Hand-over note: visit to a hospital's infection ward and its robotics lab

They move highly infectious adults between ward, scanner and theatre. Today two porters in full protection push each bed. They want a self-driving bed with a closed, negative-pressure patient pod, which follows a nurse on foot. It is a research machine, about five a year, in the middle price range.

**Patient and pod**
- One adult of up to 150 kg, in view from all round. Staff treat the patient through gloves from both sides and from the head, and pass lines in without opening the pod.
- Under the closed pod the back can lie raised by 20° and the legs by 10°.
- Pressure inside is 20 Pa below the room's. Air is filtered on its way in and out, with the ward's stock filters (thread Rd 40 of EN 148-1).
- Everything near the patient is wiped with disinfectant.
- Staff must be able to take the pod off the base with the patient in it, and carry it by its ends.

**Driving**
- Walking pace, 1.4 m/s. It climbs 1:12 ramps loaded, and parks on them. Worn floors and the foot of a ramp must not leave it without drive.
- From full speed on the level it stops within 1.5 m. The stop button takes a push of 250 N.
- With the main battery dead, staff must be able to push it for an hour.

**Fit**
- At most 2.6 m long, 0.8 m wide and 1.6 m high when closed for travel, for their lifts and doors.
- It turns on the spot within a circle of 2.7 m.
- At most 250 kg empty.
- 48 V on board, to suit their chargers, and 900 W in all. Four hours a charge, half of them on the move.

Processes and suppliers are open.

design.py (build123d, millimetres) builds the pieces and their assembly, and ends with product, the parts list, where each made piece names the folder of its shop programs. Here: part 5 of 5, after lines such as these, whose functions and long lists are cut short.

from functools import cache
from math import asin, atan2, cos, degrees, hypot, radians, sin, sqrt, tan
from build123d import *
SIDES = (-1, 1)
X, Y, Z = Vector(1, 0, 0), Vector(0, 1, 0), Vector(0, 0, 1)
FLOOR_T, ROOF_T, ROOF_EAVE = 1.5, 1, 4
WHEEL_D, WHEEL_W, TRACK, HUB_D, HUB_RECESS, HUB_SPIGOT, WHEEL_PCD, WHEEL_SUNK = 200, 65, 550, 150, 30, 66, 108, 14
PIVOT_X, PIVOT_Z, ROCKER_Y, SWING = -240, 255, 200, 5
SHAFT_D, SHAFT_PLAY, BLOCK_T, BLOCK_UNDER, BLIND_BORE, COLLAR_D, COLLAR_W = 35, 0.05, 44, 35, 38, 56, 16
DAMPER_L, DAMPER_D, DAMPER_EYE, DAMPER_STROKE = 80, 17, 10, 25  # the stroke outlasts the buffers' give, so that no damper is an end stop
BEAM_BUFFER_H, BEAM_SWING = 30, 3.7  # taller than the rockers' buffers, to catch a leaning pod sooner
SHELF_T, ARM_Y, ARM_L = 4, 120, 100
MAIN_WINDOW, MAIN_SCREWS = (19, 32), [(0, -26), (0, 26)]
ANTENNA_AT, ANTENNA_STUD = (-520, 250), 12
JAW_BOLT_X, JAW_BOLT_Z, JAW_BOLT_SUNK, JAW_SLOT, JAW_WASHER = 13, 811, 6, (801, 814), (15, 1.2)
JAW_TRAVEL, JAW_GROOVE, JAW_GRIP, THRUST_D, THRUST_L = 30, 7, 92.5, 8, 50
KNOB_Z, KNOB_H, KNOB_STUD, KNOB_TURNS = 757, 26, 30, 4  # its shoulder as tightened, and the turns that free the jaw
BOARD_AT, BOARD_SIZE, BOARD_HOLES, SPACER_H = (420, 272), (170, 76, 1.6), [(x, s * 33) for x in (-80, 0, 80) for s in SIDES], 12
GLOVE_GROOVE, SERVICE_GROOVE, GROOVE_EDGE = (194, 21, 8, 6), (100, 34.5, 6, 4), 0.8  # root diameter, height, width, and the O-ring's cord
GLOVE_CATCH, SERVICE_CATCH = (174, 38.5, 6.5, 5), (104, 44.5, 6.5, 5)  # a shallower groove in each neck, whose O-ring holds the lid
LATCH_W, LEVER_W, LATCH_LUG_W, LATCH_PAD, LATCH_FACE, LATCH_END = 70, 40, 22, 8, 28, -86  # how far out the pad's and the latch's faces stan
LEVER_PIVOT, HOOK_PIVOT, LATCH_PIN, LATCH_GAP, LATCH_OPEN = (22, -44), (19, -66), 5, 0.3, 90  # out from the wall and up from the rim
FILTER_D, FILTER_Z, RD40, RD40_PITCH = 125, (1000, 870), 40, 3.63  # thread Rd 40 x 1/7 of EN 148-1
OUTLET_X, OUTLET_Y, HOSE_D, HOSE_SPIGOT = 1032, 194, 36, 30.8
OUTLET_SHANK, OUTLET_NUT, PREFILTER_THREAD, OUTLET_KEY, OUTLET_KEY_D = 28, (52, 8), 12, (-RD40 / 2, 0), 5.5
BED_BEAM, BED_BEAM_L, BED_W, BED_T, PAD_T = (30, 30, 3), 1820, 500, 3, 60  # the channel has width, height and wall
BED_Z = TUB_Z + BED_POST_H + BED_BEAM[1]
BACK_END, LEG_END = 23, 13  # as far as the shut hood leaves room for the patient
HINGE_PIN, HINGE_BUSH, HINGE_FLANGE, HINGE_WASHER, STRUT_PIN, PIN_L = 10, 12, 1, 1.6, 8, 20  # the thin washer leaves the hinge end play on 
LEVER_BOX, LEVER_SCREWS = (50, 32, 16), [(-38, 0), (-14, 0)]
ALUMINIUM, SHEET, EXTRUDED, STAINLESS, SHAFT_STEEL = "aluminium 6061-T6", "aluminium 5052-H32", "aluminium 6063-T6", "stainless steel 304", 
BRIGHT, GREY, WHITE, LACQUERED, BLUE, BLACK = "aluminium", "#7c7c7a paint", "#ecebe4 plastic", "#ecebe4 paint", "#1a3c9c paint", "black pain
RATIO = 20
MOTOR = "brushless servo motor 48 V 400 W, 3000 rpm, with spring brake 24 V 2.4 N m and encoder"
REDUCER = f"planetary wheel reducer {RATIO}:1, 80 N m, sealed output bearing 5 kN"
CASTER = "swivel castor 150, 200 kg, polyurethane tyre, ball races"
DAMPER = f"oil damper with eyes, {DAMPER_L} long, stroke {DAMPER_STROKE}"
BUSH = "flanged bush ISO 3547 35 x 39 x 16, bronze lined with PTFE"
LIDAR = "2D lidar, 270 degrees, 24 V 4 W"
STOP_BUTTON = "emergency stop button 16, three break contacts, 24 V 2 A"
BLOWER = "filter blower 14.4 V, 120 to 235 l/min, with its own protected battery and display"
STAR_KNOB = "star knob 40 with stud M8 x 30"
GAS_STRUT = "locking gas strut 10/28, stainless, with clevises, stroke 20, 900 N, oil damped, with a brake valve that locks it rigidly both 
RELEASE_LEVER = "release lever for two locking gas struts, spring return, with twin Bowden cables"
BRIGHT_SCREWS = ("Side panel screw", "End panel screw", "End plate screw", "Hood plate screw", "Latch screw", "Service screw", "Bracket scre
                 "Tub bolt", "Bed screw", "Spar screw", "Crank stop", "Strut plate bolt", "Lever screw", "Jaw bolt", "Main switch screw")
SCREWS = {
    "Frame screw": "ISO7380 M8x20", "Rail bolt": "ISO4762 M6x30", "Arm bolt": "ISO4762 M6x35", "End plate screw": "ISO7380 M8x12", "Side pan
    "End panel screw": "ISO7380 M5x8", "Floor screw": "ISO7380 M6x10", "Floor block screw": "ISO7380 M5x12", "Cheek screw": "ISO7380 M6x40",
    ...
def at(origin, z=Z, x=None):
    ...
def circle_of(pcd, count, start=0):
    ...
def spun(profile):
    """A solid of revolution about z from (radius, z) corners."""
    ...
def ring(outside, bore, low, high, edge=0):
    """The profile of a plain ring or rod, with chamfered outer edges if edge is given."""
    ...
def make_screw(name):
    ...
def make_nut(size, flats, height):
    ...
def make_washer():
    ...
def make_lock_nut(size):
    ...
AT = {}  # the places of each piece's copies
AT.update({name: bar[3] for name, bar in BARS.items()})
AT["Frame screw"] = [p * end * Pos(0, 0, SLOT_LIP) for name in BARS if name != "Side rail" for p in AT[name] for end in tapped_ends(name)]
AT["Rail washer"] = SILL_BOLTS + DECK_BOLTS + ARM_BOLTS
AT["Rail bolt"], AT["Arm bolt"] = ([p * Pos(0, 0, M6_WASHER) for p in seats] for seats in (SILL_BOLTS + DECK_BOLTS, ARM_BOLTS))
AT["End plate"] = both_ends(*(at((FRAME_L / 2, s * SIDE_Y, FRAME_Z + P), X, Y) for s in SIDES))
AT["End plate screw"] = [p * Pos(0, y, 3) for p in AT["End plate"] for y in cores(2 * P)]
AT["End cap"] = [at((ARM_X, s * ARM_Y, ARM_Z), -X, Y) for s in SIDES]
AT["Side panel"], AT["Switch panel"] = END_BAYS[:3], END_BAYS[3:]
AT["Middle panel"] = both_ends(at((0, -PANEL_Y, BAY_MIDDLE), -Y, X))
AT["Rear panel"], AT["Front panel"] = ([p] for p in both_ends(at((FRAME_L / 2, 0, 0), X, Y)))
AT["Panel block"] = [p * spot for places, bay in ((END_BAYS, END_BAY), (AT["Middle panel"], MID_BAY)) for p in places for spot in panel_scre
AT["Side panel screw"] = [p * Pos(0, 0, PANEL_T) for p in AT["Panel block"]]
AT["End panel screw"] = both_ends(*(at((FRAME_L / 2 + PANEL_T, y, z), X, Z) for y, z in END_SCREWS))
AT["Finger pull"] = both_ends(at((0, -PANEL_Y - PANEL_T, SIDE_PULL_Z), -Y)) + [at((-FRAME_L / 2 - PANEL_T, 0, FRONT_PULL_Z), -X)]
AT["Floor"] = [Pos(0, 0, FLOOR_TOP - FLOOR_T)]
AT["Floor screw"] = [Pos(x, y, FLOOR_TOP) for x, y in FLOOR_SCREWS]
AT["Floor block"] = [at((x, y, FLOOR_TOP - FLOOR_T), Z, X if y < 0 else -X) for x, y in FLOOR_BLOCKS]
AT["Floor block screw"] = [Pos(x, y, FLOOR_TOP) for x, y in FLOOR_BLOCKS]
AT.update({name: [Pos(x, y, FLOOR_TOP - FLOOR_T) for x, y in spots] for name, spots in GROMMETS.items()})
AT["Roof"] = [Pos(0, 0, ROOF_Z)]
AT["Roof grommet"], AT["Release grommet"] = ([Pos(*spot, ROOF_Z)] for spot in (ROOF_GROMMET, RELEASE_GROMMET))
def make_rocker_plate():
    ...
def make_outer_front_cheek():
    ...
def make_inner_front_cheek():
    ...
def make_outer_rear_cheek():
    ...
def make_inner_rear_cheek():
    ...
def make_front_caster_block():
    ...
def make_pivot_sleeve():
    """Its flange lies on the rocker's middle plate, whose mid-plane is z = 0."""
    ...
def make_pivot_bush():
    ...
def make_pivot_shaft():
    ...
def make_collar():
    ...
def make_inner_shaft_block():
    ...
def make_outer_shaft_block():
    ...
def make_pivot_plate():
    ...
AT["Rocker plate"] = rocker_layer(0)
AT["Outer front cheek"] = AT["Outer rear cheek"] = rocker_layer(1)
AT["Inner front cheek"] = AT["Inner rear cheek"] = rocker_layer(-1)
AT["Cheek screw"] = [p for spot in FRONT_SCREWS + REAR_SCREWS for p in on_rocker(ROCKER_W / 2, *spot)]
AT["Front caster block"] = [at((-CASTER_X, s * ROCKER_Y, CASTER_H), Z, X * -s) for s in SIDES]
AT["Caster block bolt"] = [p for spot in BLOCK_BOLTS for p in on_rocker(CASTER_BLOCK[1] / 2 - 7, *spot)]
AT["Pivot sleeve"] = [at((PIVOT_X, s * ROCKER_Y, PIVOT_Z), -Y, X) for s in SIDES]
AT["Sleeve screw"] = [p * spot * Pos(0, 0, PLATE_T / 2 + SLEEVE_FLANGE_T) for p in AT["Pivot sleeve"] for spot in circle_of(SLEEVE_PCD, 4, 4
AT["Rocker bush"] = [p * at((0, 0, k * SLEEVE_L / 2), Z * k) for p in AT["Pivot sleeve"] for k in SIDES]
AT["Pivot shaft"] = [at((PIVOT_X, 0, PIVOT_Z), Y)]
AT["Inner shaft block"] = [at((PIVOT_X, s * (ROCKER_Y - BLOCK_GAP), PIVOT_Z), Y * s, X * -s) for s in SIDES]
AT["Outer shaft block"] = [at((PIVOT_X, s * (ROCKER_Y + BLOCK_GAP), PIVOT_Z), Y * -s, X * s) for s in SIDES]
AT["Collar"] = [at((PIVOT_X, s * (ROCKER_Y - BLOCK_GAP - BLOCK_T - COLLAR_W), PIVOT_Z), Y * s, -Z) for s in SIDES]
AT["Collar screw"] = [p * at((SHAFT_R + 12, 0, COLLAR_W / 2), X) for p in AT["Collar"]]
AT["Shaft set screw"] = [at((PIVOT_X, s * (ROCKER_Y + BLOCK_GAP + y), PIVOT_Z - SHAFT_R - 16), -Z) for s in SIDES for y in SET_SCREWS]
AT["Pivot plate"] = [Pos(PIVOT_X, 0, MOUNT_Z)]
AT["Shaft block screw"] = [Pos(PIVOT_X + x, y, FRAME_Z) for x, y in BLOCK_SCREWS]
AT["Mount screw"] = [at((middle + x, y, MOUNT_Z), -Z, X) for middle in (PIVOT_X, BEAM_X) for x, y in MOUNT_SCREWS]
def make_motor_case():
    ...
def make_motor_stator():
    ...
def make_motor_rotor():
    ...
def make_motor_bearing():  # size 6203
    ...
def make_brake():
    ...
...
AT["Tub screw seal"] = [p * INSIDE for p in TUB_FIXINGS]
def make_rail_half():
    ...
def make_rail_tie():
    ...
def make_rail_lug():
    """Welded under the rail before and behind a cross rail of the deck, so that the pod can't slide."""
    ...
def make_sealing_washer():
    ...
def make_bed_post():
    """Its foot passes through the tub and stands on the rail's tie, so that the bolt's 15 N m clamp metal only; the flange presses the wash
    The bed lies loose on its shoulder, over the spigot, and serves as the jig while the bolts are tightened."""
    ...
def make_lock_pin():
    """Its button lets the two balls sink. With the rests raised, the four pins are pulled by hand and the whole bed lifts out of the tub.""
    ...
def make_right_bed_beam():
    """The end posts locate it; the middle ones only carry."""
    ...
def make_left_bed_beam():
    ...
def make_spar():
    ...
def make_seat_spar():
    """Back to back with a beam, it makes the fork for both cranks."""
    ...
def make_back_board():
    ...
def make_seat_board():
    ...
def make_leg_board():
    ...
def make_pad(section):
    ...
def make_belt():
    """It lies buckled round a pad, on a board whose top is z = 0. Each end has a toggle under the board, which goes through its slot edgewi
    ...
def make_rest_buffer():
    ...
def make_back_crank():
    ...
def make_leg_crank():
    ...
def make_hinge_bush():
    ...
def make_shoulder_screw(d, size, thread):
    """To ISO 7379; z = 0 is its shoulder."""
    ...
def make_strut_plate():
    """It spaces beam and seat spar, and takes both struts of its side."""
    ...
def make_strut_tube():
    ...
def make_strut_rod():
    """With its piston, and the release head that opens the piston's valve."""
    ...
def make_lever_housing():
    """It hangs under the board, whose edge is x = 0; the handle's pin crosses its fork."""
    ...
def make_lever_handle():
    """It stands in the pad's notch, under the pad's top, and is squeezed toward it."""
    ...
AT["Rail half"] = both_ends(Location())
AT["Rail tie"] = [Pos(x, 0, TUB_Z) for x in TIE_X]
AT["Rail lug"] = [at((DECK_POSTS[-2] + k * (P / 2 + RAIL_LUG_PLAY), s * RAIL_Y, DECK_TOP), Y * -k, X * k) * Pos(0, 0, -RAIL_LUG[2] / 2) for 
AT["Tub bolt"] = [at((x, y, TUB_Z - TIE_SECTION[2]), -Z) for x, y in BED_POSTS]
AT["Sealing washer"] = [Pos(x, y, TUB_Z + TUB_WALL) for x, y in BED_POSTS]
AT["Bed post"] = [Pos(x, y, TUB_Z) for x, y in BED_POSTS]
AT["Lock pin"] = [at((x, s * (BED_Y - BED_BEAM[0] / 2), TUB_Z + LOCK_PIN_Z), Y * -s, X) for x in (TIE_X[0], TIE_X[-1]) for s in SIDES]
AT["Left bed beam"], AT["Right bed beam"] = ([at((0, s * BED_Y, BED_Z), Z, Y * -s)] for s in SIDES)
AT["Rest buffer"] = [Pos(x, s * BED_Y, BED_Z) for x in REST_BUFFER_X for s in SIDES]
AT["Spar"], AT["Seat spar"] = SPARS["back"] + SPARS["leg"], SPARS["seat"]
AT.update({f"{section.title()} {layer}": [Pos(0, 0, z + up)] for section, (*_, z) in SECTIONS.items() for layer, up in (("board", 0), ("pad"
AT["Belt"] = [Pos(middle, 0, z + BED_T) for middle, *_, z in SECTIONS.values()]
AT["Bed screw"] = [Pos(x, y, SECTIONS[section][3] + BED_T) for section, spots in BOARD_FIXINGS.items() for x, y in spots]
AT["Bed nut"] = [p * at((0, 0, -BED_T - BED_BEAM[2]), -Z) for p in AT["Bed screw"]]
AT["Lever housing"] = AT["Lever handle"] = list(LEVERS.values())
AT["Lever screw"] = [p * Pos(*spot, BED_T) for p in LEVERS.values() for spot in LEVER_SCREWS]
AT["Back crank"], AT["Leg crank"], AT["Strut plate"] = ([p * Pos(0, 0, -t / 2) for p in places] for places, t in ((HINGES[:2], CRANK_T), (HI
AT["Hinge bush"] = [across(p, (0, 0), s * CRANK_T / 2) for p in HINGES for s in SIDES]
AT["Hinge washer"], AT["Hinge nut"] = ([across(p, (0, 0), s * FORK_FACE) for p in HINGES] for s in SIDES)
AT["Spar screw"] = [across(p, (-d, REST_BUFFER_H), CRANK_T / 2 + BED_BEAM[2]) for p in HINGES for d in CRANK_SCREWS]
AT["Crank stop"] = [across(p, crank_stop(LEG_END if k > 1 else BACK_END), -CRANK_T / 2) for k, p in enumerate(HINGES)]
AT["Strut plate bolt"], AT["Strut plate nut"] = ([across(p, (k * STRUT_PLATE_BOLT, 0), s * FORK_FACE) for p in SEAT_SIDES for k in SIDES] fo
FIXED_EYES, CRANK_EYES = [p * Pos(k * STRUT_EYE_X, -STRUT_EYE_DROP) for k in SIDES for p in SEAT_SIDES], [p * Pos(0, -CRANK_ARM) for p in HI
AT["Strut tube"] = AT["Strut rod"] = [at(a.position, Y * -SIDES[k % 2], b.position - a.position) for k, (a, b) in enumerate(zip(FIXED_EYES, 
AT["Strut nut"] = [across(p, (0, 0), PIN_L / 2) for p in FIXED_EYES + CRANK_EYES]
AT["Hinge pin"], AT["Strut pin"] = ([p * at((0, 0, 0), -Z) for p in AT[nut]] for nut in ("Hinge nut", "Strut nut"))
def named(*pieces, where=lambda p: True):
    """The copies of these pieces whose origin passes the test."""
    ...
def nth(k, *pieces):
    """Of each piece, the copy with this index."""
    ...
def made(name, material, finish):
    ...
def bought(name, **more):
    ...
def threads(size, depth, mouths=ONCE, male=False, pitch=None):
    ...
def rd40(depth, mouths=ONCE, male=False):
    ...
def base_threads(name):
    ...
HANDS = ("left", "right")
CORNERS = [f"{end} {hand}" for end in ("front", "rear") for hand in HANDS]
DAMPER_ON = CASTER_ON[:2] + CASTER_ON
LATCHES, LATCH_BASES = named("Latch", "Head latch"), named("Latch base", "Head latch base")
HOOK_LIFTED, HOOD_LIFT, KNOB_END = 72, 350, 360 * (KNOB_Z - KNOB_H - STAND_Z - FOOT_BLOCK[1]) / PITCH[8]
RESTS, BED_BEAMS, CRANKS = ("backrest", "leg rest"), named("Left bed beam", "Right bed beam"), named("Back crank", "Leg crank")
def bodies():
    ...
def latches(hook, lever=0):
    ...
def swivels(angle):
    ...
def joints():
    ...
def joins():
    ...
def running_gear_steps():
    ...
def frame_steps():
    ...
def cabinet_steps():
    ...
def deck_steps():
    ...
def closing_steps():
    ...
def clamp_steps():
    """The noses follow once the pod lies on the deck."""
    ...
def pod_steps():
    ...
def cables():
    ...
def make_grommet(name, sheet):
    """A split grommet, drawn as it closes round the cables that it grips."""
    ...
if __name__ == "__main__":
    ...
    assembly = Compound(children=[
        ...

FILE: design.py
        *(AT["Floor block screw"] * make_screw(SCREWS["Floor block screw"])),  # Floor block screw
        *(AT["Motor grommet"] * make_grommet("Motor grommet", FLOOR_T)),  # Motor grommet
        *(AT["Lidar grommet"] * make_grommet("Lidar grommet", FLOOR_T)),  # Lidar grommet
        *(AT["Camera grommet"] * make_grommet("Camera grommet", FLOOR_T)),  # Camera grommet
        *(AT["Charge grommet"] * make_grommet("Charge grommet", FLOOR_T)),  # Charge grommet
        *(AT["Shelf grommet"] * make_grommet("Shelf grommet", SHELF_T)),  # Shelf grommet
        *(AT["Roof grommet"] * make_grommet("Roof grommet", ROOF_T)),  # Roof grommet
        *(AT["Release grommet"] * make_grommet("Release grommet", ROOF_T)),  # Release grommet
        *(AT["Rocker plate"] * make_rocker_plate()),  # Rocker plate
        *(AT["Outer front cheek"] * make_outer_front_cheek()),  # Outer front cheek
        *(AT["Inner front cheek"] * make_inner_front_cheek()),  # Inner front cheek
        *(AT["Outer rear cheek"] * make_outer_rear_cheek()),  # Outer rear cheek
        *(AT["Inner rear cheek"] * make_inner_rear_cheek()),  # Inner rear cheek
        *(AT["Front caster block"] * make_front_caster_block()),  # Front caster block
        *(AT["Inner shaft block"] * make_inner_shaft_block()),  # Inner shaft block
        *(AT["Outer shaft block"] * make_outer_shaft_block()),  # Outer shaft block
        *(AT["Pivot plate"] * make_pivot_plate()),  # Pivot plate
        *(AT["Pivot sleeve"] * make_pivot_sleeve()),  # Pivot sleeve
        *(AT["Pivot shaft"] * make_pivot_shaft()),  # Pivot shaft
        *(AT["Rocker bush"] * make_pivot_bush()),  # Rocker bush
        *(AT["Collar"] * make_collar()),  # Collar
        *(AT["Cheek screw"] * make_screw(SCREWS["Cheek screw"])),  # Cheek screw
        *(AT["Caster block bolt"] * make_screw(SCREWS["Caster block bolt"])),  # Caster block bolt
        *(AT["Sleeve screw"] * make_screw(SCREWS["Sleeve screw"])),  # Sleeve screw
        *(AT["Collar screw"] * make_screw(SCREWS["Collar screw"])),  # Collar screw
        *(AT["Shaft set screw"] * make_screw(SCREWS["Shaft set screw"])),  # Shaft set screw
        *(AT["Shaft block screw"] * make_screw(SCREWS["Shaft block screw"])),  # Shaft block screw
        *(AT["Mount screw"] * make_screw(SCREWS["Mount screw"])),  # Mount screw
        *(AT["Motor case"] * make_motor_case()),  # Motor case
        *(AT["Motor stator"] * make_motor_stator()),  # Motor stator
        *(AT["Motor rotor"] * make_motor_rotor()),  # Motor rotor
        *(AT["Motor bearing"] * make_motor_bearing()),  # Motor bearing
        *(AT["Brake"] * make_brake()),  # Brake
        *(AT["Encoder"] * make_encoder()),  # Encoder
        *(AT["Motor cap"] * make_motor_cap()),  # Motor cap
        *(AT["Reducer case"] * make_reducer_case()),  # Reducer case
        *(AT["Reducer sun"] * make_reducer_sun()),  # Reducer sun
        *(AT["Reducer bearing"] * make_reducer_bearing()),  # Reducer bearing
        *(AT["Reducer output"] * make_reducer_output()),  # Reducer output
        *(AT["Reducer plug"] * make_reducer_plug()),  # Reducer plug
        *(AT["Motor screw"] * make_screw(SCREWS["Motor screw"])),  # Motor screw
        *(AT["Reducer screw"] * make_screw(SCREWS["Reducer screw"])),  # Reducer screw
        *(AT["Wheel bolt"] * make_screw(SCREWS["Wheel bolt"])),  # Wheel bolt
        *(AT["Wheel hub"] * make_wheel_hub()),  # Wheel hub
        *(AT["Drive tyre"] * make_drive_tyre()),  # Drive tyre
        *(AT["Beam plate"] * make_beam_plate()),  # Beam plate
        *(AT["Beam cover"] * make_beam_cover()),  # Beam cover
        *(AT["Beam block"] * make_beam_block()),  # Beam block
        *(AT["Rear caster block"] * make_rear_caster_block()),  # Rear caster block
        *(AT["Beam mount"] * make_beam_mount()),  # Beam mount
        *(AT["Beam pin"] * make_beam_pin()),  # Beam pin
        *(AT["Thrust ring"] * make_thrust_ring()),  # Thrust ring
        *(AT["Beam bush"] * make_pivot_bush()),  # Beam bush
        *(AT["Beam screw"] * make_screw(SCREWS["Beam screw"])),  # Beam screw
        *(AT["Cover screw"] * make_screw(SCREWS["Cover screw"])),  # Cover screw
        *(AT["Pin set screw"] * make_screw(SCREWS["Pin set screw"])),  # Pin set screw
        *(AT["Beam block screw"] * make_screw(SCREWS["Beam block screw"])),  # Beam block screw
        *(AT["Caster plate"] * make_caster_plate()),  # Caster plate
        *(AT["Caster fork"] * make_caster_fork()),  # Caster fork
        *(AT["Caster wheel"] * make_caster_wheel()),  # Caster wheel
        *(AT["Caster tyre"] * make_caster_tyre()),  # Caster tyre
        *(AT["Caster screw"] * make_screw(SCREWS["Caster screw"])),  # Caster screw
        *(AT["Damper body"] * make_damper_body()),  # Damper body
        *(AT["Damper rod"] * make_damper_rod()),  # Damper rod
        *(AT["Damper pin"] * make_damper_pin()),  # Damper pin
        *(AT["Damper spacer"] * make_damper_spacer()),  # Damper spacer
        *(AT["Rocker lug"] * make_rocker_lug()),  # Rocker lug
        *(AT["Beam lug"] * make_beam_lug()),  # Beam lug
        *(AT["Rocker lug screw"] * make_screw(SCREWS["Rocker lug screw"])),  # Rocker lug screw
        *(AT["Beam lug screw"] * make_screw(SCREWS["Beam lug screw"])),  # Beam lug screw
        *(AT["Buffer"] * make_buffer()),  # Buffer
        *(AT["Beam buffer"] * make_beam_buffer()),  # Beam buffer
        *(AT["Lidar mount"] * make_lidar_mount()),  # Lidar mount
        *(AT["Lidar"] * make_lidar()),  # Lidar
        *(AT["Lidar window"] * make_lidar_window()),  # Lidar window
        *(AT["Camera"] * make_camera()),  # Camera
        *(AT["Camera shelf"] * make_camera_shelf()),  # Camera shelf
        *(AT["Stop plate"] * make_stop_plate()),  # Stop plate
        *(AT["Stop button"] * make_stop_button()),  # Stop button
        *(AT["Stop button nut"] * make_nut(16, 20, 4)),  # Stop button nut
        *(AT["Main switch"] * make_main_switch()),  # Main switch
        *(AT["Main switch screw"] * make_screw(SCREWS["Main switch screw"])),  # Main switch screw
        *(AT["Start button"] * make_panel_button()),  # Start button
        *(AT["Release switch"] * make_panel_button()),  # Release switch
        *(AT["Switch nut"] * make_nut(16, 20, 4)),  # Switch nut
        *(AT["Antenna"] * make_antenna()),  # Antenna
        *(AT["Antenna nut"] * make_nut(ANTENNA_STUD, 17, 4)),  # Antenna nut
        *(AT["Charge socket"] * make_charge_socket()),  # Charge socket
        *(AT["Lidar mount screw"] * make_screw(SCREWS["Lidar mount screw"])),  # Lidar mount screw
        *(AT["Lidar screw"] * make_screw(SCREWS["Lidar screw"])),  # Lidar screw
        *(AT["Camera screw"] * make_screw(SCREWS["Camera screw"])),  # Camera screw
        *(AT["Stop plate screw"] * make_screw(SCREWS["Stop plate screw"])),  # Stop plate screw
        *(AT["Socket screw"] * make_screw(SCREWS["Socket screw"])),  # Socket screw
        *(AT["Battery"] * make_battery()),  # Battery
        *(AT["Battery mat"] * make_battery_mat()),  # Battery mat
        *(AT["Battery hoop"] * make_battery_hoop()),  # Battery hoop
        *(AT["Battery chock"] * make_battery_chock()),  # Battery chock
        *(AT["Servo driver"] * make_unit("Servo driver")),  # Servo driver
        *(AT["Computer"] * make_unit("Computer")),  # Computer
        *(AT["Router"] * make_unit("Router")),  # Router
        *(AT["Standby battery"] * make_unit("Standby battery")),  # Standby battery
        *(AT["Converter 24 V"] * make_unit("Converter 24 V")),  # Converter 24 V
        *(AT["Converter 12 V"] * make_unit("Converter 12 V")),  # Converter 12 V
        *(AT["Top-hat rail"] * make_din_rail()),  # Top-hat rail
        *(AT["Breaker"] * make_module("Breaker")),  # Breaker
        *(AT["Charge fuse"] * make_module("Charge fuse")),  # Charge fuse
        *(AT["Contactor"] * make_module("Contactor")),  # Contactor
        *(AT["Terminal block"] * make_module("Terminal block")),  # Terminal block
        *(AT["Safety relay"] * make_module("Safety relay")),  # Safety relay
        *(AT["Power board"] * make_power_board()),  # Power board
        *(AT["Board spacer"] * make_nut(3, 5.5, SPACER_H)),  # Board spacer
        *(AT["Hoop screw"] * make_screw(SCREWS["Hoop screw"])),  # Hoop screw
        *(AT["Chock screw"] * make_screw(SCREWS["Chock screw"])),  # Chock screw
        *(AT["Unit screw"] * make_screw(SCREWS["Unit screw"])),  # Unit screw
        *(AT["Top-hat screw"] * make_screw(SCREWS["Top-hat screw"])),  # Top-hat screw
        *(AT["Spacer screw"] * make_screw(SCREWS["Spacer screw"])),  # Spacer screw
        *(AT["Board screw"] * make_screw(SCREWS["Board screw"])),  # Board screw
        *(AT["Top-hat nut"] * make_lock_nut(4)),  # Top-hat nut
        *(AT["Clamp foot"] * make_clamp_foot()),  # Clamp foot
        *(AT["Foot block"] * make_foot_block()),  # Foot block
        *(AT["Clamp stand"] * make_clamp_stand()),  # Clamp stand
        *(AT["Clamp yoke"] * make_clamp_yoke()),  # Clamp yoke
        *(AT["Clamp jaw"] * make_clamp_jaw()),  # Clamp jaw
        *(AT["Clamp nose"] * make_clamp_nose()),  # Clamp nose
        *(AT["Left pod stop"] * make_left_pod_stop()),  # Left pod stop
        *(AT["Right pod stop"] * make_right_pod_stop()),  # Right pod stop
        *(AT["Thrust pin"] * spun(ring(THRUST_D, 0, 0, THRUST_L, 0.5))),  # Thrust pin
        *(AT["Jaw bolt"] * make_screw(SCREWS["Jaw bolt"])),  # Jaw bolt
        *(AT["Jaw washer"] * spun(ring(JAW_WASHER[0], 5.3, 0, JAW_WASHER[1]))),  # Jaw washer
        *(AT["Jaw nut"] * make_nut(5, 8, 4.7)),  # Jaw nut
        *(AT["Clamp knob"] * make_star_knob()),  # Clamp knob
        *(AT["Strap"] * make_strap()),  # Strap
        *(AT["Strap anchor"] * make_strap_anchor()),  # Strap anchor
        *(AT["Anchor screw"] * make_screw(SCREWS["Anchor screw"])),  # Anchor screw
        *(AT["Stand screw"] * make_screw(SCREWS["Stand screw"])),  # Stand screw
        *(AT["Foot screw"] * make_screw(SCREWS["Foot screw"])),  # Foot screw
        *(AT["Toe screw"] * make_screw(SCREWS["Toe screw"])),  # Toe screw
        *(AT["Pod stop screw"] * make_screw(SCREWS["Pod stop screw"])),  # Pod stop screw
        *(AT["Pod stop washer"] * make_washer()),  # Pod stop washer
        *(AT["Tub"] * make_tub()),  # Tub
        *(AT["Hood"] * make_hood()),  # Hood
        *(AT["Hood seal"] * make_hood_seal()),  # Hood seal
        *(AT["Hood plate"] * make_hood_plate()),  # Hood plate
        *(AT["Hood plate screw"] * make_screw(SCREWS["Hood plate screw"])),  # Hood plate screw
        *(AT["Hood plate nut"] * make_lock_nut(4)),  # Hood plate nut
        *(AT["Hood screw seal"] * make_screw_seal()),  # Hood screw seal
        *(AT["Tub screw seal"] * make_screw_seal()),  # Tub screw seal
        *(AT["Glove ring"] * make_glove_ring()),  # Glove ring
        *(AT["Glove"] * make_glove()),  # Glove
        *(AT["Cuff O-ring"] * make_port_o_ring(GLOVE_GROOVE)),  # Cuff O-ring
        *(AT["Glove lid O-ring"] * make_port_o_ring(GLOVE_CATCH)),  # Glove lid O-ring
        *(AT["Glove lid"] * make_glove_lid()),  # Glove lid
        *(AT["Service ring"] * make_service_ring()),  # Service ring
        *(AT["Service lid"] * make_service_lid()),  # Service lid
        *(AT["Latch base"] * make_latch_base()),  # Latch base
        *(AT["Head latch base"] * make_head_latch_base()),  # Head latch base
        *(AT["Latch"] * make_latch()),  # Latch
        *(AT["Head latch"] * make_head_latch()),  # Head latch
        *(AT["Latch lever"] * make_latch_lever()),  # Latch lever
        *(AT["Service gasket"] * make_service_gasket()),  # Service gasket
        *(AT["Service membrane"] * make_service_membrane()),  # Service membrane
        *(AT["Service O-ring"] * make_port_o_ring(SERVICE_GROOVE)),  # Service O-ring
        *(AT["Service lid O-ring"] * make_port_o_ring(SERVICE_CATCH)),  # Service lid O-ring
        *(AT["Latch pin"] * spun(ring(LATCH_PIN, 0, 0, LATCH_W, 0.5))),  # Latch pin
        *(AT["Lever pin"] * spun(ring(LATCH_PIN, 0, 0, LEVER_W, 0.5))),  # Lever pin
        *(AT["Service screw"] * make_screw(SCREWS["Service screw"])),  # Service screw
        *(AT["Latch screw"] * make_screw(SCREWS["Latch screw"])),  # Latch screw
        *(AT["Bracket screw"] * make_screw(SCREWS["Bracket screw"])),  # Bracket screw
        *(AT["Blower screw"] * make_screw(SCREWS["Blower screw"])),  # Blower screw
        *(AT["Inlet filter"] * make_inlet_filter()),  # Inlet filter
        *(AT["Filter nut"] * make_filter_nut()),  # Filter nut
        *(AT["Wall gasket"] * make_wall_gasket()),  # Wall gasket
        *(AT["Outlet coupling"] * make_outlet_coupling()),  # Outlet coupling

        *(AT["Outlet nut"] * make_nut(RD40, *OUTLET_NUT)),  # Outlet nut
        *(AT["Outlet prefilter"] * make_outlet_prefilter()),  # Outlet prefilter
        *(AT["Hose ring"] * spun(ring(48, HOSE_D, 0, 7, 1))),  # Hose ring
        *(AT["Blower"] * make_blower()),  # Blower
        *(AT["Blower display"] * make_blower_display()),  # Blower display
        *(AT["Blower keys"] * make_blower_keys()),  # Blower keys
        *(AT["Exhaust filter"] * make_exhaust_filter()),  # Exhaust filter
        *(AT["Hose nipple"] * make_hose_nipple()),  # Hose nipple
        *(AT["Left hose"] * make_left_hose()),  # Left hose
        *(AT["Right hose"] * make_right_hose()),  # Right hose
        *(AT["Blower bracket"] * make_blower_bracket()),  # Blower bracket
        *(AT["Blower shoe"] * make_blower_shoe()),  # Blower shoe
        *(AT["Blower washer"] * spun(ring(10, 5.3, 0, 1))),  # Blower washer
        *(AT["Blower nut"] * make_nut(8, 13, 6.8)),  # Blower nut
        *(AT["Blower knob"] * make_star_knob()),  # Blower knob
        *(AT["Rail half"] * make_rail_half()),  # Rail half
        *(AT["Rail tie"] * make_rail_tie()),  # Rail tie
        *(AT["Rail lug"] * make_rail_lug()),  # Rail lug
        *(AT["Sealing washer"] * make_sealing_washer()),  # Sealing washer
        *(AT["Bed post"] * make_bed_post()),  # Bed post
        *(AT["Left bed beam"] * make_left_bed_beam()),  # Left bed beam
        *(AT["Right bed beam"] * make_right_bed_beam()),  # Right bed beam
        *(AT["Spar"] * make_spar()),  # Spar
        *(AT["Seat spar"] * make_seat_spar()),  # Seat spar
        *(AT["Back board"] * make_back_board()),  # Back board
        *(AT["Seat board"] * make_seat_board()),  # Seat board
        *(AT["Leg board"] * make_leg_board()),  # Leg board
        *(AT["Back pad"] * make_pad("back")),  # Back pad
        *(AT["Seat pad"] * make_pad("seat")),  # Seat pad
        *(AT["Leg pad"] * make_pad("leg")),  # Leg pad
        *(AT["Belt"] * make_belt()),  # Belt
        *(AT["Rest buffer"] * make_rest_buffer()),  # Rest buffer
        *(AT["Lock pin"] * make_lock_pin()),  # Lock pin
        *(AT["Back crank"] * make_back_crank()),  # Back crank
        *(AT["Leg crank"] * make_leg_crank()),  # Leg crank
        *(AT["Hinge bush"] * make_hinge_bush()),  # Hinge bush
        *(AT["Hinge pin"] * make_shoulder_screw(HINGE_PIN, 8, 13)),  # Hinge pin
        *(AT["Hinge washer"] * spun(ring(18, 10.5, 0, HINGE_WASHER))),  # Hinge washer
        *(AT["Hinge nut"] * make_lock_nut(8)),  # Hinge nut
        *(AT["Strut plate"] * make_strut_plate()),  # Strut plate
        *(AT["Strut plate nut"] * make_lock_nut(8)),  # Strut plate nut
        *(AT["Strut tube"] * make_strut_tube()),  # Strut tube
        *(AT["Strut rod"] * make_strut_rod()),  # Strut rod
        *(AT["Strut pin"] * make_shoulder_screw(STRUT_PIN, 6, 11)),  # Strut pin
        *(AT["Strut nut"] * make_lock_nut(6)),  # Strut nut
        *(AT["Lever housing"] * make_lever_housing()),  # Lever housing
        *(AT["Lever handle"] * make_lever_handle()),  # Lever handle
        *(AT["Tub bolt"] * make_screw(SCREWS["Tub bolt"])),  # Tub bolt
        *(AT["Bed screw"] * make_screw(SCREWS["Bed screw"])),  # Bed screw
        *(AT["Spar screw"] * make_screw(SCREWS["Spar screw"])),  # Spar screw
        *(AT["Crank stop"] * make_screw(SCREWS["Crank stop"])),  # Crank stop
        *(AT["Strut plate bolt"] * make_screw(SCREWS["Strut plate bolt"])),  # Strut plate bolt
        *(AT["Lever screw"] * make_screw(SCREWS["Lever screw"])),  # Lever screw
        *(AT["Bed nut"] * make_lock_nut(6)),  # Bed nut
    ])

    product = {
        "name": "Nurse-following isolation bed robot",
        "yearly": 5,
        "pieces": {
            "Side rail": made("Side rail", EXTRUDED, BRIGHT),
            "End rail": made("End rail", EXTRUDED, BRIGHT),
            "Inner rail": made("Inner rail", EXTRUDED, BRIGHT),
            "Bearer": made("Bearer", EXTRUDED, BRIGHT),
            "Sill": made("Sill", EXTRUDED, BRIGHT),
            "Corner post": made("Corner post", EXTRUDED, BRIGHT),
            "Middle post": made("Middle post", EXTRUDED, BRIGHT),
            "Top rail": made("Top rail", EXTRUDED, BRIGHT),
            "Cross rail": made("Cross rail", EXTRUDED, BRIGHT),
            "Deck rail": made("Deck rail", EXTRUDED, BRIGHT),
            "Deck end rail": made("Deck end rail", EXTRUDED, BRIGHT),
            "Deck inner rail": made("Deck inner rail", EXTRUDED, BRIGHT),
            "Deck post": made("Deck post", EXTRUDED, BRIGHT),
            "Rear deck post": made("Rear deck post", EXTRUDED, BRIGHT),
            "Deck brace": made("Deck brace", EXTRUDED, BRIGHT),
            "Camera arm": made("Camera arm", EXTRUDED, BRIGHT),
            "Camera bar": made("Camera bar", EXTRUDED, BRIGHT),
            "Rail washer": bought("ISO7089 M6"),
            "Slot nut M5": bought("T-slot nut M5 with spring ball, for slot 8", finish="zinc steel", grams=9, material="steel", threads=threads(5, 7.4, [Pos(0, 0, -0.6)])),
            "Slot nut M6": bought("T-slot nut M6 with spring ball, for slot 8", finish="zinc steel", grams=9, material="steel", threads=threads(6, 7.4, [Pos(0, 0, -0.6)])),
            "End plate": made("End plate", SHEET, "black paint"),
            "End cap": bought("end cap 30 x 30 for slotted profile", finish="black plastic", grams=3, material="PA6"),
            "Side panel": made("Side panel", SHEET, GREY),
            "Switch panel": made("Switch panel", SHEET, GREY),
            "Middle panel": made("Middle panel", SHEET, GREY),
            "Front panel": made("Front panel", SHEET, GREY),
            "Rear panel": made("Rear panel", SHEET, GREY),
            "Panel block": bought("clip-in panel block M5 for slot 8", finish="black plastic", grams=11, material="PA6", threads=threads(5, 12)),
            "Floor block": bought("clip-in panel block M5 for slot 8, flush", finish="grey plastic", grams=11, material="PA6", threads=threads(5, 12)),
            "Finger pull": bought("snap-in finger pull 18", finish="black plastic", grams=2, material="PA6"),
            "Floor": made("Floor", SHEET, BRIGHT),
            "Roof": made("Roof", SHEET, "#2a2a2c paint"),
            "Motor grommet": bought("split strain-relief grommet 32 for 8, 5 and 4", finish="black rubber", material="rubber"),
            "Lidar grommet": bought("split strain-relief grommet 32 for 5 and 4", finish="black rubber", material="rubber"),
            "Camera grommet": bought("split strain-relief grommet 32 for 4 and 4", finish="black rubber", material="rubber"),
            "Charge grommet": bought("split strain-relief grommet 32 for 7 and 4", finish="black rubber", material="rubber"),
            "Shelf grommet": bought("split strain-relief grommet 32 for 4 and 4, wide groove", finish="black rubber", material="rubber"),
            "Roof grommet": bought("watertight strain-relief grommet 32 for 5", finish="black rubber", material="rubber"),
            "Release grommet": bought("watertight strain-relief grommet 32 for 5, 4 and 4", finish="black rubber", material="rubber"),
            "Rocker plate": made("Rocker plate", ALUMINIUM, BRIGHT),
            "Outer front cheek": made("Outer front cheek", ALUMINIUM, BRIGHT),
            "Inner front cheek": made("Inner front cheek", ALUMINIUM, BRIGHT),
            "Outer rear cheek": made("Outer rear cheek", ALUMINIUM, BRIGHT),
            "Inner rear cheek": made("Inner rear cheek", ALUMINIUM, BRIGHT),
            "Front caster block": made("Front caster block", ALUMINIUM, BRIGHT),
            "Inner shaft block": made("Inner shaft block", ALUMINIUM, BRIGHT),
            "Outer shaft block": made("Outer shaft block", ALUMINIUM, BRIGHT),
            "Pivot plate": made("Pivot plate", ALUMINIUM, BRIGHT),
            "Pivot sleeve": made("Pivot sleeve", ALUMINIUM, "#a01414 anodised aluminium"),
            "Pivot shaft": made("Pivot shaft", SHAFT_STEEL, "#a01414 paint"),
            "Rocker bush": bought(BUSH, finish="bronze", material="phosphor bronze"),
            "Collar": bought("shaft collar DIN 705 A35", finish="zinc steel", grams=180, material="steel", threads=threads(8, 10, [at((COLLAR_D / 2, 0, COLLAR_W / 2), X)])),
            "Motor case": bought(MOTOR, finish="#55565a paint", grams=1900),
            "Motor stator": bought(MOTOR, finish="copper", grams=1900),
            "Motor rotor": bought(MOTOR, finish="steel", grams=1300),
            "Motor bearing": bought(MOTOR, finish="steel", grams=65),
            "Brake": bought(MOTOR, finish="blackened steel", grams=600),
            "Encoder": bought(MOTOR, finish="black plastic", grams=60),
            "Motor cap": bought(MOTOR, finish="#55565a paint", grams=450),
            "Reducer case": bought(REDUCER, finish="aluminium", grams=1700),
            "Reducer sun": bought(REDUCER, finish="steel", grams=110),
            "Reducer bearing": bought(REDUCER, finish="steel", grams=480),
            "Reducer output": bought(REDUCER, finish="blackened steel", grams=2600, threads=threads(8, 19, [p * Pos(0, 0, HUB_SEAT) for p in circle_of(WHEEL_PCD, 5, 18)])),
            "Reducer plug": bought(REDUCER, finish="zinc steel", grams=6),
            "Wheel hub": made("Wheel hub", ALUMINIUM, BRIGHT),
            "Drive tyre": bought("polyurethane tyre 200 x 65 x 150, 92 Shore A", finish="#c8281e rubber", grams=1050, material="TPU"),
            "Beam plate": made("Beam plate", ALUMINIUM, BRIGHT),
            "Beam cover": made("Beam cover", ALUMINIUM, BRIGHT),
            "Beam block": made("Beam block", ALUMINIUM, BRIGHT),
            "Rear caster block": made("Rear caster block", ALUMINIUM, BRIGHT),
            "Beam mount": made("Beam mount", ALUMINIUM, BRIGHT),
            "Beam pin": made("Beam pin", SHAFT_STEEL, "zinc steel"),
            "Thrust ring": made("Thrust ring", ALUMINIUM, "#a01414 anodised aluminium"),
            "Beam bush": bought(BUSH, finish="bronze", material="phosphor bronze"),
            "Caster plate": bought(CASTER, finish="zinc steel", grams=480),
            "Caster fork": bought(CASTER, finish="zinc steel", grams=620),
            "Caster wheel": bought(CASTER, finish="#2c3c50 plastic", grams=220),
            "Caster tyre": bought(CASTER, finish="#748c50 rubber", grams=300),
            "Damper body": bought(DAMPER, finish="black paint", grams=40),
            "Damper rod": bought(DAMPER, finish="chrome", grams=18),
            "Damper pin": bought("shoulder screw ISO 7379 6 x 20, M5", finish="zinc steel", grams=8, material="steel", threads=threads(5, 9.5, male=True)),
            "Damper spacer": made("Damper spacer", ALUMINIUM, BRIGHT),
            "Rocker lug": made("Rocker lug", ALUMINIUM, BRIGHT),
            "Beam lug": made("Beam lug", ALUMINIUM, BRIGHT),
            "Buffer": bought("rubber buffer 25 x 25 with stud M6", finish="black rubber", grams=22, material="rubber", threads=threads(6, 8, male=True)),
            "Beam buffer": bought("rubber buffer 25 x 30 with stud M6", finish="black rubber", grams=25, material="rubber", threads=threads(6, 8, male=True)),
            "Lidar mount": made("Lidar mount", "PA12", "#c4c4c0 paint"),
            "Lidar": bought(LIDAR, finish="#b8bab8 paint", grams=210, threads=threads(3, 7, LIDAR_FIXINGS)),
            "Lidar window": bought(LIDAR, finish="black plastic", grams=40),
            "Camera": bought("stereo depth camera, USB 5 V 2 W", finish="#34363a plastic", grams=170, threads=threads(4, 8, [at(spot, -Z) for spot in CAMERA_FIXINGS])),
            "Camera shelf": made("Camera shelf", SHEET, BRIGHT),
            "Stop plate": made("Stop plate", SHEET, BRIGHT),
            "Stop button": bought(STOP_BUTTON, finish="#d01818 plastic", grams=18, threads=threads(16, 14, male=True, pitch=1)),
            "Stop button nut": bought("panel nut M16 x 1", finish="zinc steel", grams=4, threads=threads(16, 4, [Pos(0, 0, 4)], pitch=1)),
            "Main switch": bought("flat rocker main switch 80 V DC 70 A, with covered studs", finish="black plastic", grams=110, threads=threads(3, 6, [Pos(spot) for spot in MAIN_SCREWS])),
            "Start button": bought("push button 16, one make contact, 24 V", finish="#28a040 plastic", grams=12, threads=threads(16, 14, male=True, pitch=1)),
            "Release switch": bought("hold-to-run push button 16, spring return, sunk in its bezel, sealed back, one make and two break contacts, 24 V 2 A", finish="yellow plastic", grams=15, threads=threads(16, 14, male=True, pitch=1)),
            "Switch nut": bought("panel nut M16 x 1", finish="zinc steel", grams=4, threads=threads(16, 4, [Pos(0, 0, 4)], pitch=1)),
            "Antenna": bought("puck antenna 2.4 and 5 GHz, with a sealed base", finish="black plastic", grams=45, threads=threads(ANTENNA_STUD, 14, male=True, pitch=1)),
            "Antenna nut": bought("panel nut M12 x 1", finish="zinc steel", grams=4, threads=threads(ANTENNA_STUD, 4, [Pos(0, 0, 4)], pitch=1)),
            "Charge socket": bought("shrouded charging socket 60 V 30 A, with two break contacts that the plug opens", finish="#c88a28 plastic", grams=30),
            "Battery": bought("lithium iron phosphate battery 48 V 30 Ah, 80 A, with protection, fuse and thermistor", finish="#1c6cc0 plastic", grams=16000),
            "Battery mat": made("Battery mat", "rubber EPDM", "black rubber"),
            "Battery hoop": made("Battery hoop", SHEET, BRIGHT),
            "Battery chock": made("Battery chock", EXTRUDED, BRIGHT),
            "Servo driver": bought("servo driver 48 V, 15 A, 35 A peak, CAN, quick stop, safe torque off, dynamic braking, standstill brake contact 24 V 2 A", finish="black paint", grams=600, threads=base_threads("Servo driver")),
            "Computer": bought("fanless computer 12 V 60 W with CAN and USB 3", finish="dark grey paint", grams=2400, threads=base_threads("Computer")),
            "Router": bought("wireless router 12 V 6 W", finish="dark grey paint", grams=300, threads=base_threads("Router")),
            "Standby battery": bought("standby battery 24 V 1.2 Ah, with its own charger, protection, fuse and thermistor", finish="dark grey paint", grams=420, threads=base_threads("Standby battery")),
            "Converter 24 V": bought("DC-DC converter 48 V to 24 V 100 W, fused", finish="aluminium", grams=480, threads=base_threads("Converter 24 V")),
            "Converter 12 V": bought("DC-DC converter 48 V to 12 V 100 W, fused", finish="aluminium", grams=480, threads=base_threads("Converter 12 V")),
            "Top-hat rail": bought("top-hat rail TH 35 x 7.5, 340 long", finish="zinc steel", grams=113),
            "Breaker": bought("circuit breaker 60 V DC 40 A, clip-on", finish="light grey plastic", grams=240),
            "Charge fuse": bought("fuse 60 V DC 16 A with blocking diode, clip-on", finish="light grey plastic", grams=110),
            "Contactor": bought("DC contactor 48 V 80 A, coil 24 V 5 W, with mirror contact, clip-on", finish="dark grey plastic", grams=450),
            "Terminal block": bought("distribution terminals 100 A with two 5 A fuses, clip-on", finish="grey plastic", grams=200),
            "Safety relay": bought("two-channel safety relay 24 V 2 W, monitored start, two instant and two force-guided outputs delayed by 1.5 s, 4 A, clip-on", finish="yellow plastic", grams=300),
            "Power board": made("Power board", "FR4", "green plastic"),
            "Board spacer": bought("hexagon spacer M3 x 12, tapped through", finish="brass", grams=2, threads=threads(3, SPACER_H, [Pos(0, 0, SPACER_H)])),
            "Top-hat nut": bought("ISO10511 M4"),
            "Clamp foot": made("Clamp foot", ALUMINIUM, BRIGHT),
            "Foot block": made("Foot block", ALUMINIUM, BRIGHT),
            "Clamp stand": made("Clamp stand", ALUMINIUM, BRIGHT),
            "Clamp yoke": made("Clamp yoke", ALUMINIUM, BRIGHT),
            "Clamp jaw": made("Clamp jaw", "PA12", BLUE),
            "Clamp nose": made("Clamp nose", "PA12", BLUE),
            "Left pod stop": made("Left pod stop", "PA12", BLUE),
            "Right pod stop": made("Right pod stop", "PA12", BLUE),
            "Thrust pin": bought("ISO2338 8x50"),
            "Jaw washer": bought("large washer ISO 7093 5.3 x 15", finish="stainless steel", material="stainless steel 304"),
            "Jaw nut": bought("ISO4032 M5"),
            "Clamp knob": bought(STAR_KNOB, finish="black plastic", grams=37, threads=threads(8, KNOB_STUD, male=True)),
            "Strap": bought("lashing strap 50 wide with cam buckle", finish="black fabric", grams=90, material="fabric"),
            "Strap anchor": bought("angled anchor plate for 50 webbing", finish="zinc steel", grams=48, material="steel"),
            "Pod stop washer": bought("ISO7089 M6"),
            "Tub": made("Tub", "ABS", "#dcdee6 plastic"),
            "Hood": made("Hood", "PC", "clear"),
            "Hood seal": bought("silicone edge seal 25 x 22, solid channel on a soft foam cushion (10 kPa at 25%), joined to a ring", finish="#f0f0ec rubber", grams=1300, material="silicone"),
            "Hood plate": made("Hood plate", SHEET, GREY),
            "Hood plate nut": bought("ISO10511 M4"),
            "Hood screw seal": bought("bonded sealing washer 4.2 x 12, stainless and EPDM", finish="stainless steel", grams=1, material="stainless steel 304"),
            "Tub screw seal": bought("bonded sealing washer 4.2 x 12, stainless and EPDM", finish="stainless steel", grams=1, material="stainless steel 304"),
            "Glove ring": made("Glove ring", "PC", "clear"),
            "Glove": bought("isolator glove, latex, for a 190 port", finish="#d2b88a rubber", grams=150, material="rubber NR"),
            "Cuff O-ring": bought("cuff ring 175 x 6, stretched into its groove", finish="#8a4a2a rubber", grams=19, material="rubber EPDM"),
            "Glove lid O-ring": bought("hollow cuff ring 155 x 5, wall 1, silicone 60 Shore, stretched into its groove", finish="#8a4a2a rubber", grams=7, material="silicone"),
            "Glove lid": made("Glove lid", "PA12", LACQUERED),
            "Service ring": made("Service ring", "PP", WHITE),
            "Service lid": made("Service lid", "PA12", LACQUERED),
            "Latch base": made("Latch base", "PA12", "#dcdee6 paint"),
            "Head latch base": made("Head latch base", "PA12", "#dcdee6 paint"),
            "Latch": made("Latch", "PA12", LACQUERED),
            "Head latch": made("Head latch", "PA12", LACQUERED),
            "Latch lever": made("Latch lever", "PA12", LACQUERED),
            "Service gasket": made("Service gasket", "silicone", "#28a040 rubber"),
            "Service membrane": bought("silicone line membrane for a 110 port", finish="#c8b890 rubber", grams=25, material="silicone"),

            "Service O-ring": bought("cuff ring 90 x 4, stretched into its groove", finish="black rubber", grams=5, material="rubber EPDM"),
            "Service lid O-ring": bought("hollow cuff ring 95 x 5, wall 1, silicone 60 Shore, stretched into its groove", finish="#8a4a2a rubber", grams=5, material="silicone"),
            "Latch pin": bought("ISO2338 5x70"),
            "Lever pin": bought("ISO2338 5x40"),
            "Inlet filter": bought("P3 particle filter, Rd 40", finish="#18181c plastic", grams=110, threads=rd40(18, male=True)),
            "Filter nut": bought("flanged socket nut Rd 40", finish="black plastic", grams=15, material="ABS", threads=rd40(14, [Pos(0, 0, 14)])),
            "Wall gasket": made("Wall gasket", "silicone", "black rubber"),
            "Outlet coupling": bought("keyed bulkhead hose coupling Rd 40", finish="#1c1c1e plastic", grams=58, threads=rd40(OUTLET_SHANK, male=True)),
            "Outlet nut": bought("bulkhead lock nut Rd 40", finish="black plastic", grams=10, material="PA6", threads=rd40(OUTLET_NUT[1], [Pos(0, 0, OUTLET_NUT[1])])),
            "Outlet prefilter": bought("prefilter, Rd 40", finish="#1c1c1e plastic", grams=35, threads=rd40(PREFILTER_THREAD, [Pos(0, 0, PREFILTER_THREAD)])),
            "Hose ring": bought("hose clip ring 36", finish="#b42828 plastic", grams=6),
            "Blower": bought(BLOWER, finish="#242426 plastic", grams=950, threads=rd40(16, CANISTERS) + threads(5, 10, BLOWER_FIXINGS)),
            "Blower display": bought(BLOWER, finish="#dce8f0 plastic", grams=10),
            "Blower keys": bought(BLOWER, finish="#2850c0 plastic", grams=4),
            "Exhaust filter": bought("P3 in-line filter, Rd 40", finish="#2c2c30 plastic", grams=110, threads=rd40(14, male=True) + rd40(13, [Pos(0, 0, 52)])),
            "Hose nipple": bought("swivelling hose connector Rd 40", finish="#1c1c1e plastic", grams=20, threads=rd40(12, male=True)),
            "Left hose": bought("corrugated breathing hose 36 x 400", finish="#202022 rubber", grams=110, material="rubber EPDM"),
            "Right hose": bought("corrugated breathing hose 36 x 400", finish="#202022 rubber", grams=110, material="rubber EPDM"),
            "Blower bracket": made("Blower bracket", "PA12", BLACK),
            "Blower shoe": made("Blower shoe", "PA12", BLACK),
            "Blower washer": bought("ISO7089 M5"),
            "Blower nut": bought("ISO4032 M8"),
            "Blower knob": bought(STAR_KNOB, finish="black plastic", grams=37, threads=threads(8, KNOB_STUD, male=True)),
            "Rail half": made("Rail half", STAINLESS, "stainless steel"),
            "Rail tie": made("Rail tie", STAINLESS, "stainless steel"),
            "Rail lug": made("Rail lug", STAINLESS, "stainless steel"),
            "Sealing washer": made("Sealing washer", "silicone", "white rubber"),
            "Bed post": made("Bed post", ALUMINIUM, BRIGHT),
            "Left bed beam": made("Left bed beam", EXTRUDED, BRIGHT),
            "Right bed beam": made("Right bed beam", EXTRUDED, BRIGHT),
            "Spar": made("Spar", EXTRUDED, BRIGHT),
            "Seat spar": made("Seat spar", EXTRUDED, BRIGHT),
            "Back board": made("Back board", ALUMINIUM, BRIGHT),
            "Seat board": made("Seat board", ALUMINIUM, BRIGHT),
            "Leg board": made("Leg board", ALUMINIUM, BRIGHT),
            "Back pad": bought("mattress pad 60 in a welded cover, back section", finish="#c4ccc8 fabric", grams=1100, material="foam"),
            "Seat pad": bought("mattress pad 60 in a welded cover, seat section", finish="#c4ccc8 fabric", grams=800, material="foam"),
            "Leg pad": bought("mattress pad 60 in a welded cover, leg section", finish="#c4ccc8 fabric", grams=1100, material="foam"),
            "Belt": bought("patient belt 50 wide with buckle and end toggles", finish="grey fabric", grams=120, material="fabric"),
            "Rest buffer": bought("push-in buffer 20 x 3", finish="white rubber", material="silicone"),
            "Lock pin": bought("ball lock pin 5 x 20, stainless", finish="stainless steel", grams=22, material="stainless steel 304"),
            "Back crank": made("Back crank", ALUMINIUM, BRIGHT),
            "Leg crank": made("Leg crank", ALUMINIUM, BRIGHT),
            "Hinge bush": bought("flanged polymer bush 10 x 12 x 5", finish="dark grey plastic", material="PA6-GF30"),
            "Hinge pin": bought("shoulder screw ISO 7379 10 x 20, M8", finish="stainless steel", material="stainless steel 304", threads=threads(8, 13, male=True)),
            "Hinge washer": bought("small washer ISO 7092 10.5 x 18", finish="stainless steel", material="stainless steel 304"),
            "Hinge nut": bought("ISO7040 M8", finish="stainless steel"),
            "Strut plate": made("Strut plate", ALUMINIUM, BRIGHT),
            "Strut plate nut": bought("ISO7040 M8", finish="stainless steel"),
            "Strut tube": bought(GAS_STRUT, finish="stainless steel", grams=250),
            "Strut rod": bought(GAS_STRUT, finish="stainless steel", grams=130),
            "Strut pin": bought("shoulder screw ISO 7379 8 x 20, M6", finish="stainless steel", material="stainless steel 304", threads=threads(6, 11, male=True)),
            "Strut nut": bought("ISO7040 M6", finish="stainless steel"),
            "Lever housing": bought(RELEASE_LEVER, finish="black plastic", grams=90, threads=threads(4, 9, [Pos(spot) for spot in LEVER_SCREWS])),
            "Lever handle": bought(RELEASE_LEVER, finish="#b42828 plastic", grams=15),
            "Bed nut": bought("ISO7040 M6", finish="stainless steel"),
            **{name: bought(standard, finish="stainless steel" if name in BRIGHT_SCREWS else "blackened steel") for name, standard in SCREWS.items()},
        },
        "bodies": bodies(),
        "joins": joins(),
        "joints": joints(),
        "stops": [*({"joint": f"{hand} rocker", "at": way * SWING, "between": [f"Rocker plate-{k + 1}", f"Buffer-{k + 2 - way}"]} for k, hand in enumerate(HANDS) for way in SIDES),
                  *({"joint": "rear beam", "at": way * BEAM_SWING, "between": ["Beam plate-2", f"Beam buffer-{k + 1}"]} for k, way in enumerate(SIDES)),
                  *({"joint": f"lever {k + 1}", "at": end, "between": [f"Latch lever-{k + 1}", base]} for k, base in enumerate(LATCH_BASES) for end in (0, LATCH_OPEN)),
                  *({"joint": f"latch {k + 1}", "at": end, "between": [latch, stop]} for k, latch in enumerate(LATCHES)
                    for end, stop in ((0, "Hood seal-1" if "Head" in latch else "Tub-1"), (LATCH_OPEN, f"Latch lever-{k + 1}"))),
                  *({"joint": f"jaw {k + 1}", "at": end, "between": nth(k, "Clamp jaw", "Clamp knob")} for k in range(len(CLAMPS)) for end in (0, JAW_TRAVEL)),
                  *({"joint": f"knob {k + 1}", "at": end, "between": [f"Clamp knob-{k + 1}", stop]} for k in range(len(CLAMPS))
                    for end, stop in ((0, f"Thrust pin-{k + 1}"), (KNOB_END, f"Foot block-{3 * k + 2}"))),
                  {"joint": "backrest", "at": 0, "between": ["Back board-1", "Rest buffer-1"]}, {"joint": "backrest", "at": BACK_END, "between": ["Crank stop-1", "Left bed beam-1"]},
                  {"joint": "leg rest", "at": 0, "between": ["Leg board-1", "Rest buffer-7"]}, {"joint": "leg rest", "at": LEG_END, "between": ["Crank stop-3", "Left bed beam-1"]}],
        "loops": [*({"between": [f"damper rod {k + 1}", link], "at": (AT["Damper rod"][k] * Pos(DAMPER_L, 0)).position, "axis": Plane(AT["Damper rod"][k]).z_dir} for k, link in enumerate(DAMPER_ON)),
                  *({"between": [f"strut rod {k + 1}", RESTS[k // 2]], "at": eye.position, "axis": Y} for k, eye in enumerate(CRANK_EYES))],
        "couples": [{"follows": f"{hand} rotor", "drive": f"{hand} wheel", "ratio": RATIO, "between": nth(k, "Reducer sun", "Reducer output"), "unit": True} for k, hand in enumerate(HANDS)],
        # 1.27 N m (3.8 peak) x 20 x 0.9; 3000 rpm / 20 = 150 rpm, or 1.57 m/s. With a patient on a ramp of 1:12 each wheel needs 18 N m, and 27 to speed up; each brake holds 48.
        "drives": [{"joint": f"{hand} wheel", "by": nth(k, "Motor stator", "Motor rotor"), "rated": 23, "peak": 68, "speed": 900, "brake": True} for k, hand in enumerate(HANDS)],
        "rolls": {"along": -X, "wheels": [[f"{hand} wheel", f"Drive tyre-{k + 1}"] for k, hand in enumerate(HANDS)] + [[f"{corner} caster", f"Caster tyre-{k + 1}"] for k, corner in enumerate(CORNERS)]},
        "tools": [{"on": "Seat board-1", "at": [0, 0, BED_Z + BED_T], "payload_kg": 150}],
        "carries": [{"on": named("Back board", "Seat board", "Leg board"), "newtons": 1470}],
        # 48 V, battery, 80 A peak: breaker 40 A, main switch, contactor and terminals on 10 mm2; each servo driver set to draw 380 W at most, or 8 A, on 4 mm2; both converters on 5 A fuses,
        #   behind the main switch and ahead of the contactor. Charging, 10 A on 2.5 mm2: socket, 16 A fuse and blocking diode, battery; the socket is dead without a charger.
        # 24 V, converter, 4 A: power board J1; lidars 0.2 A each on J2 and J3; safety relay on J4, its two delayed outputs back on J5; brakes 0.4 A each on J6 and J7;
        #   contactor coil 0.2 A on J8; the standby battery's charger 0.2 A on J11.
        # 12 V, converter, 8 A: computer 5 A, router 0.5 A, whose antenna is on the roof. 5 V, the computer's USB: both cameras. 14.4 V: the blower's own battery, with no cable.
        # Each motor and encoder has a cable from its driver, and each driver a CAN lead from the computer; the lidars reach the computer through the router.
        # Each job on the board has a latching or shrouded plug of its own series, so that no plug of the brakes, the contactor or the stop circuit enters a socket that is always live.
        # Brakes: their current passes a delayed output of the safety relay and both drivers' brake contacts (J9, J10) in series. A driver closes its contact once its motor holds
        #   torque, and opens it below 30 rpm, or 1.5 s after a trip, during which both motors brake dynamically. So the brakes hold the robot, and stop it only if the supply fails.
        # Stop, category 1: the button opens both channels of the safety relay, whose instant outputs start the drivers' quick stop: 1.2 m/s2, or 1.3 s from full speed, with
        #   18 N m a wheel and 23 at most, where a loaded tyre passes 26. After 1.5 s each delayed output opens one channel of safe torque off, one the brakes' feed and one
        #   the contactor. On ramps the computer keeps to 0.8 m/s, from which 23 N m stop the loaded robot downhill in 1.2 s.
        # The charger's plug and the release switch each open both channels too, on four cores. Only the start button, in series with the contactor's mirror contact, sets the relay again.
        # Pushing by hand, 24 V, standby battery, 0.8 A for over an hour: the release switch feeds the brakes and a buzzer on J12, through the stop button's third contact,
        #   for as long as it is held. Let go, it closes the brakes at once.
        "cables": cables(),
        # Every screw that runs in metal goes in with medium thread locker, but none that passes the tub or the hood: those have lock nuts or a dry nylon patch.
        "order": frame_steps() + running_gear_steps() + cabinet_steps() + deck_steps() + closing_steps() + clamp_steps() + pod_steps(),
        "show": [{"move": latches(HOOK_LIFTED, LATCH_OPEN), "seconds": 0.3}, {"move": latches(LATCH_OPEN), "seconds": 0.3}, {"move": {"hood": HOOD_LIFT}, "seconds": 0.5},
                 {"move": {"backrest": BACK_END, "leg rest": LEG_END}, "seconds": 0.4}, {"move": {"backrest": 0, "leg rest": 0}, "seconds": 0.4}, {"move": {"hood": 0}, "seconds": 0.5},
                 {"move": latches(HOOK_LIFTED, LATCH_OPEN), "seconds": 0.3}, {"move": latches(0), "seconds": 0.3}, {"move": {"roll": 1000}, "seconds": 1.6},
                 {"move": swivels(180), "seconds": 0.5}, {"move": {"roll": 0}, "seconds": 1.4}],
        "spec": {"grams": 214000, "size": [2350, 720, 1436], "volts": 48, "watts": 900,
                 "loads": [{"on": "Stop button-1", "newtons": 250, "way": -X}],
                 "flows": [{"of": "air", "bar": 0.0002, "in": (AT["Inlet filter"][0] * Pos(0, 0, 25)).position, "out": (AT["Blower"][0] * BLOWER_OUTLET * Pos(0, 0, 10)).position, "bore": 12}]},
    }
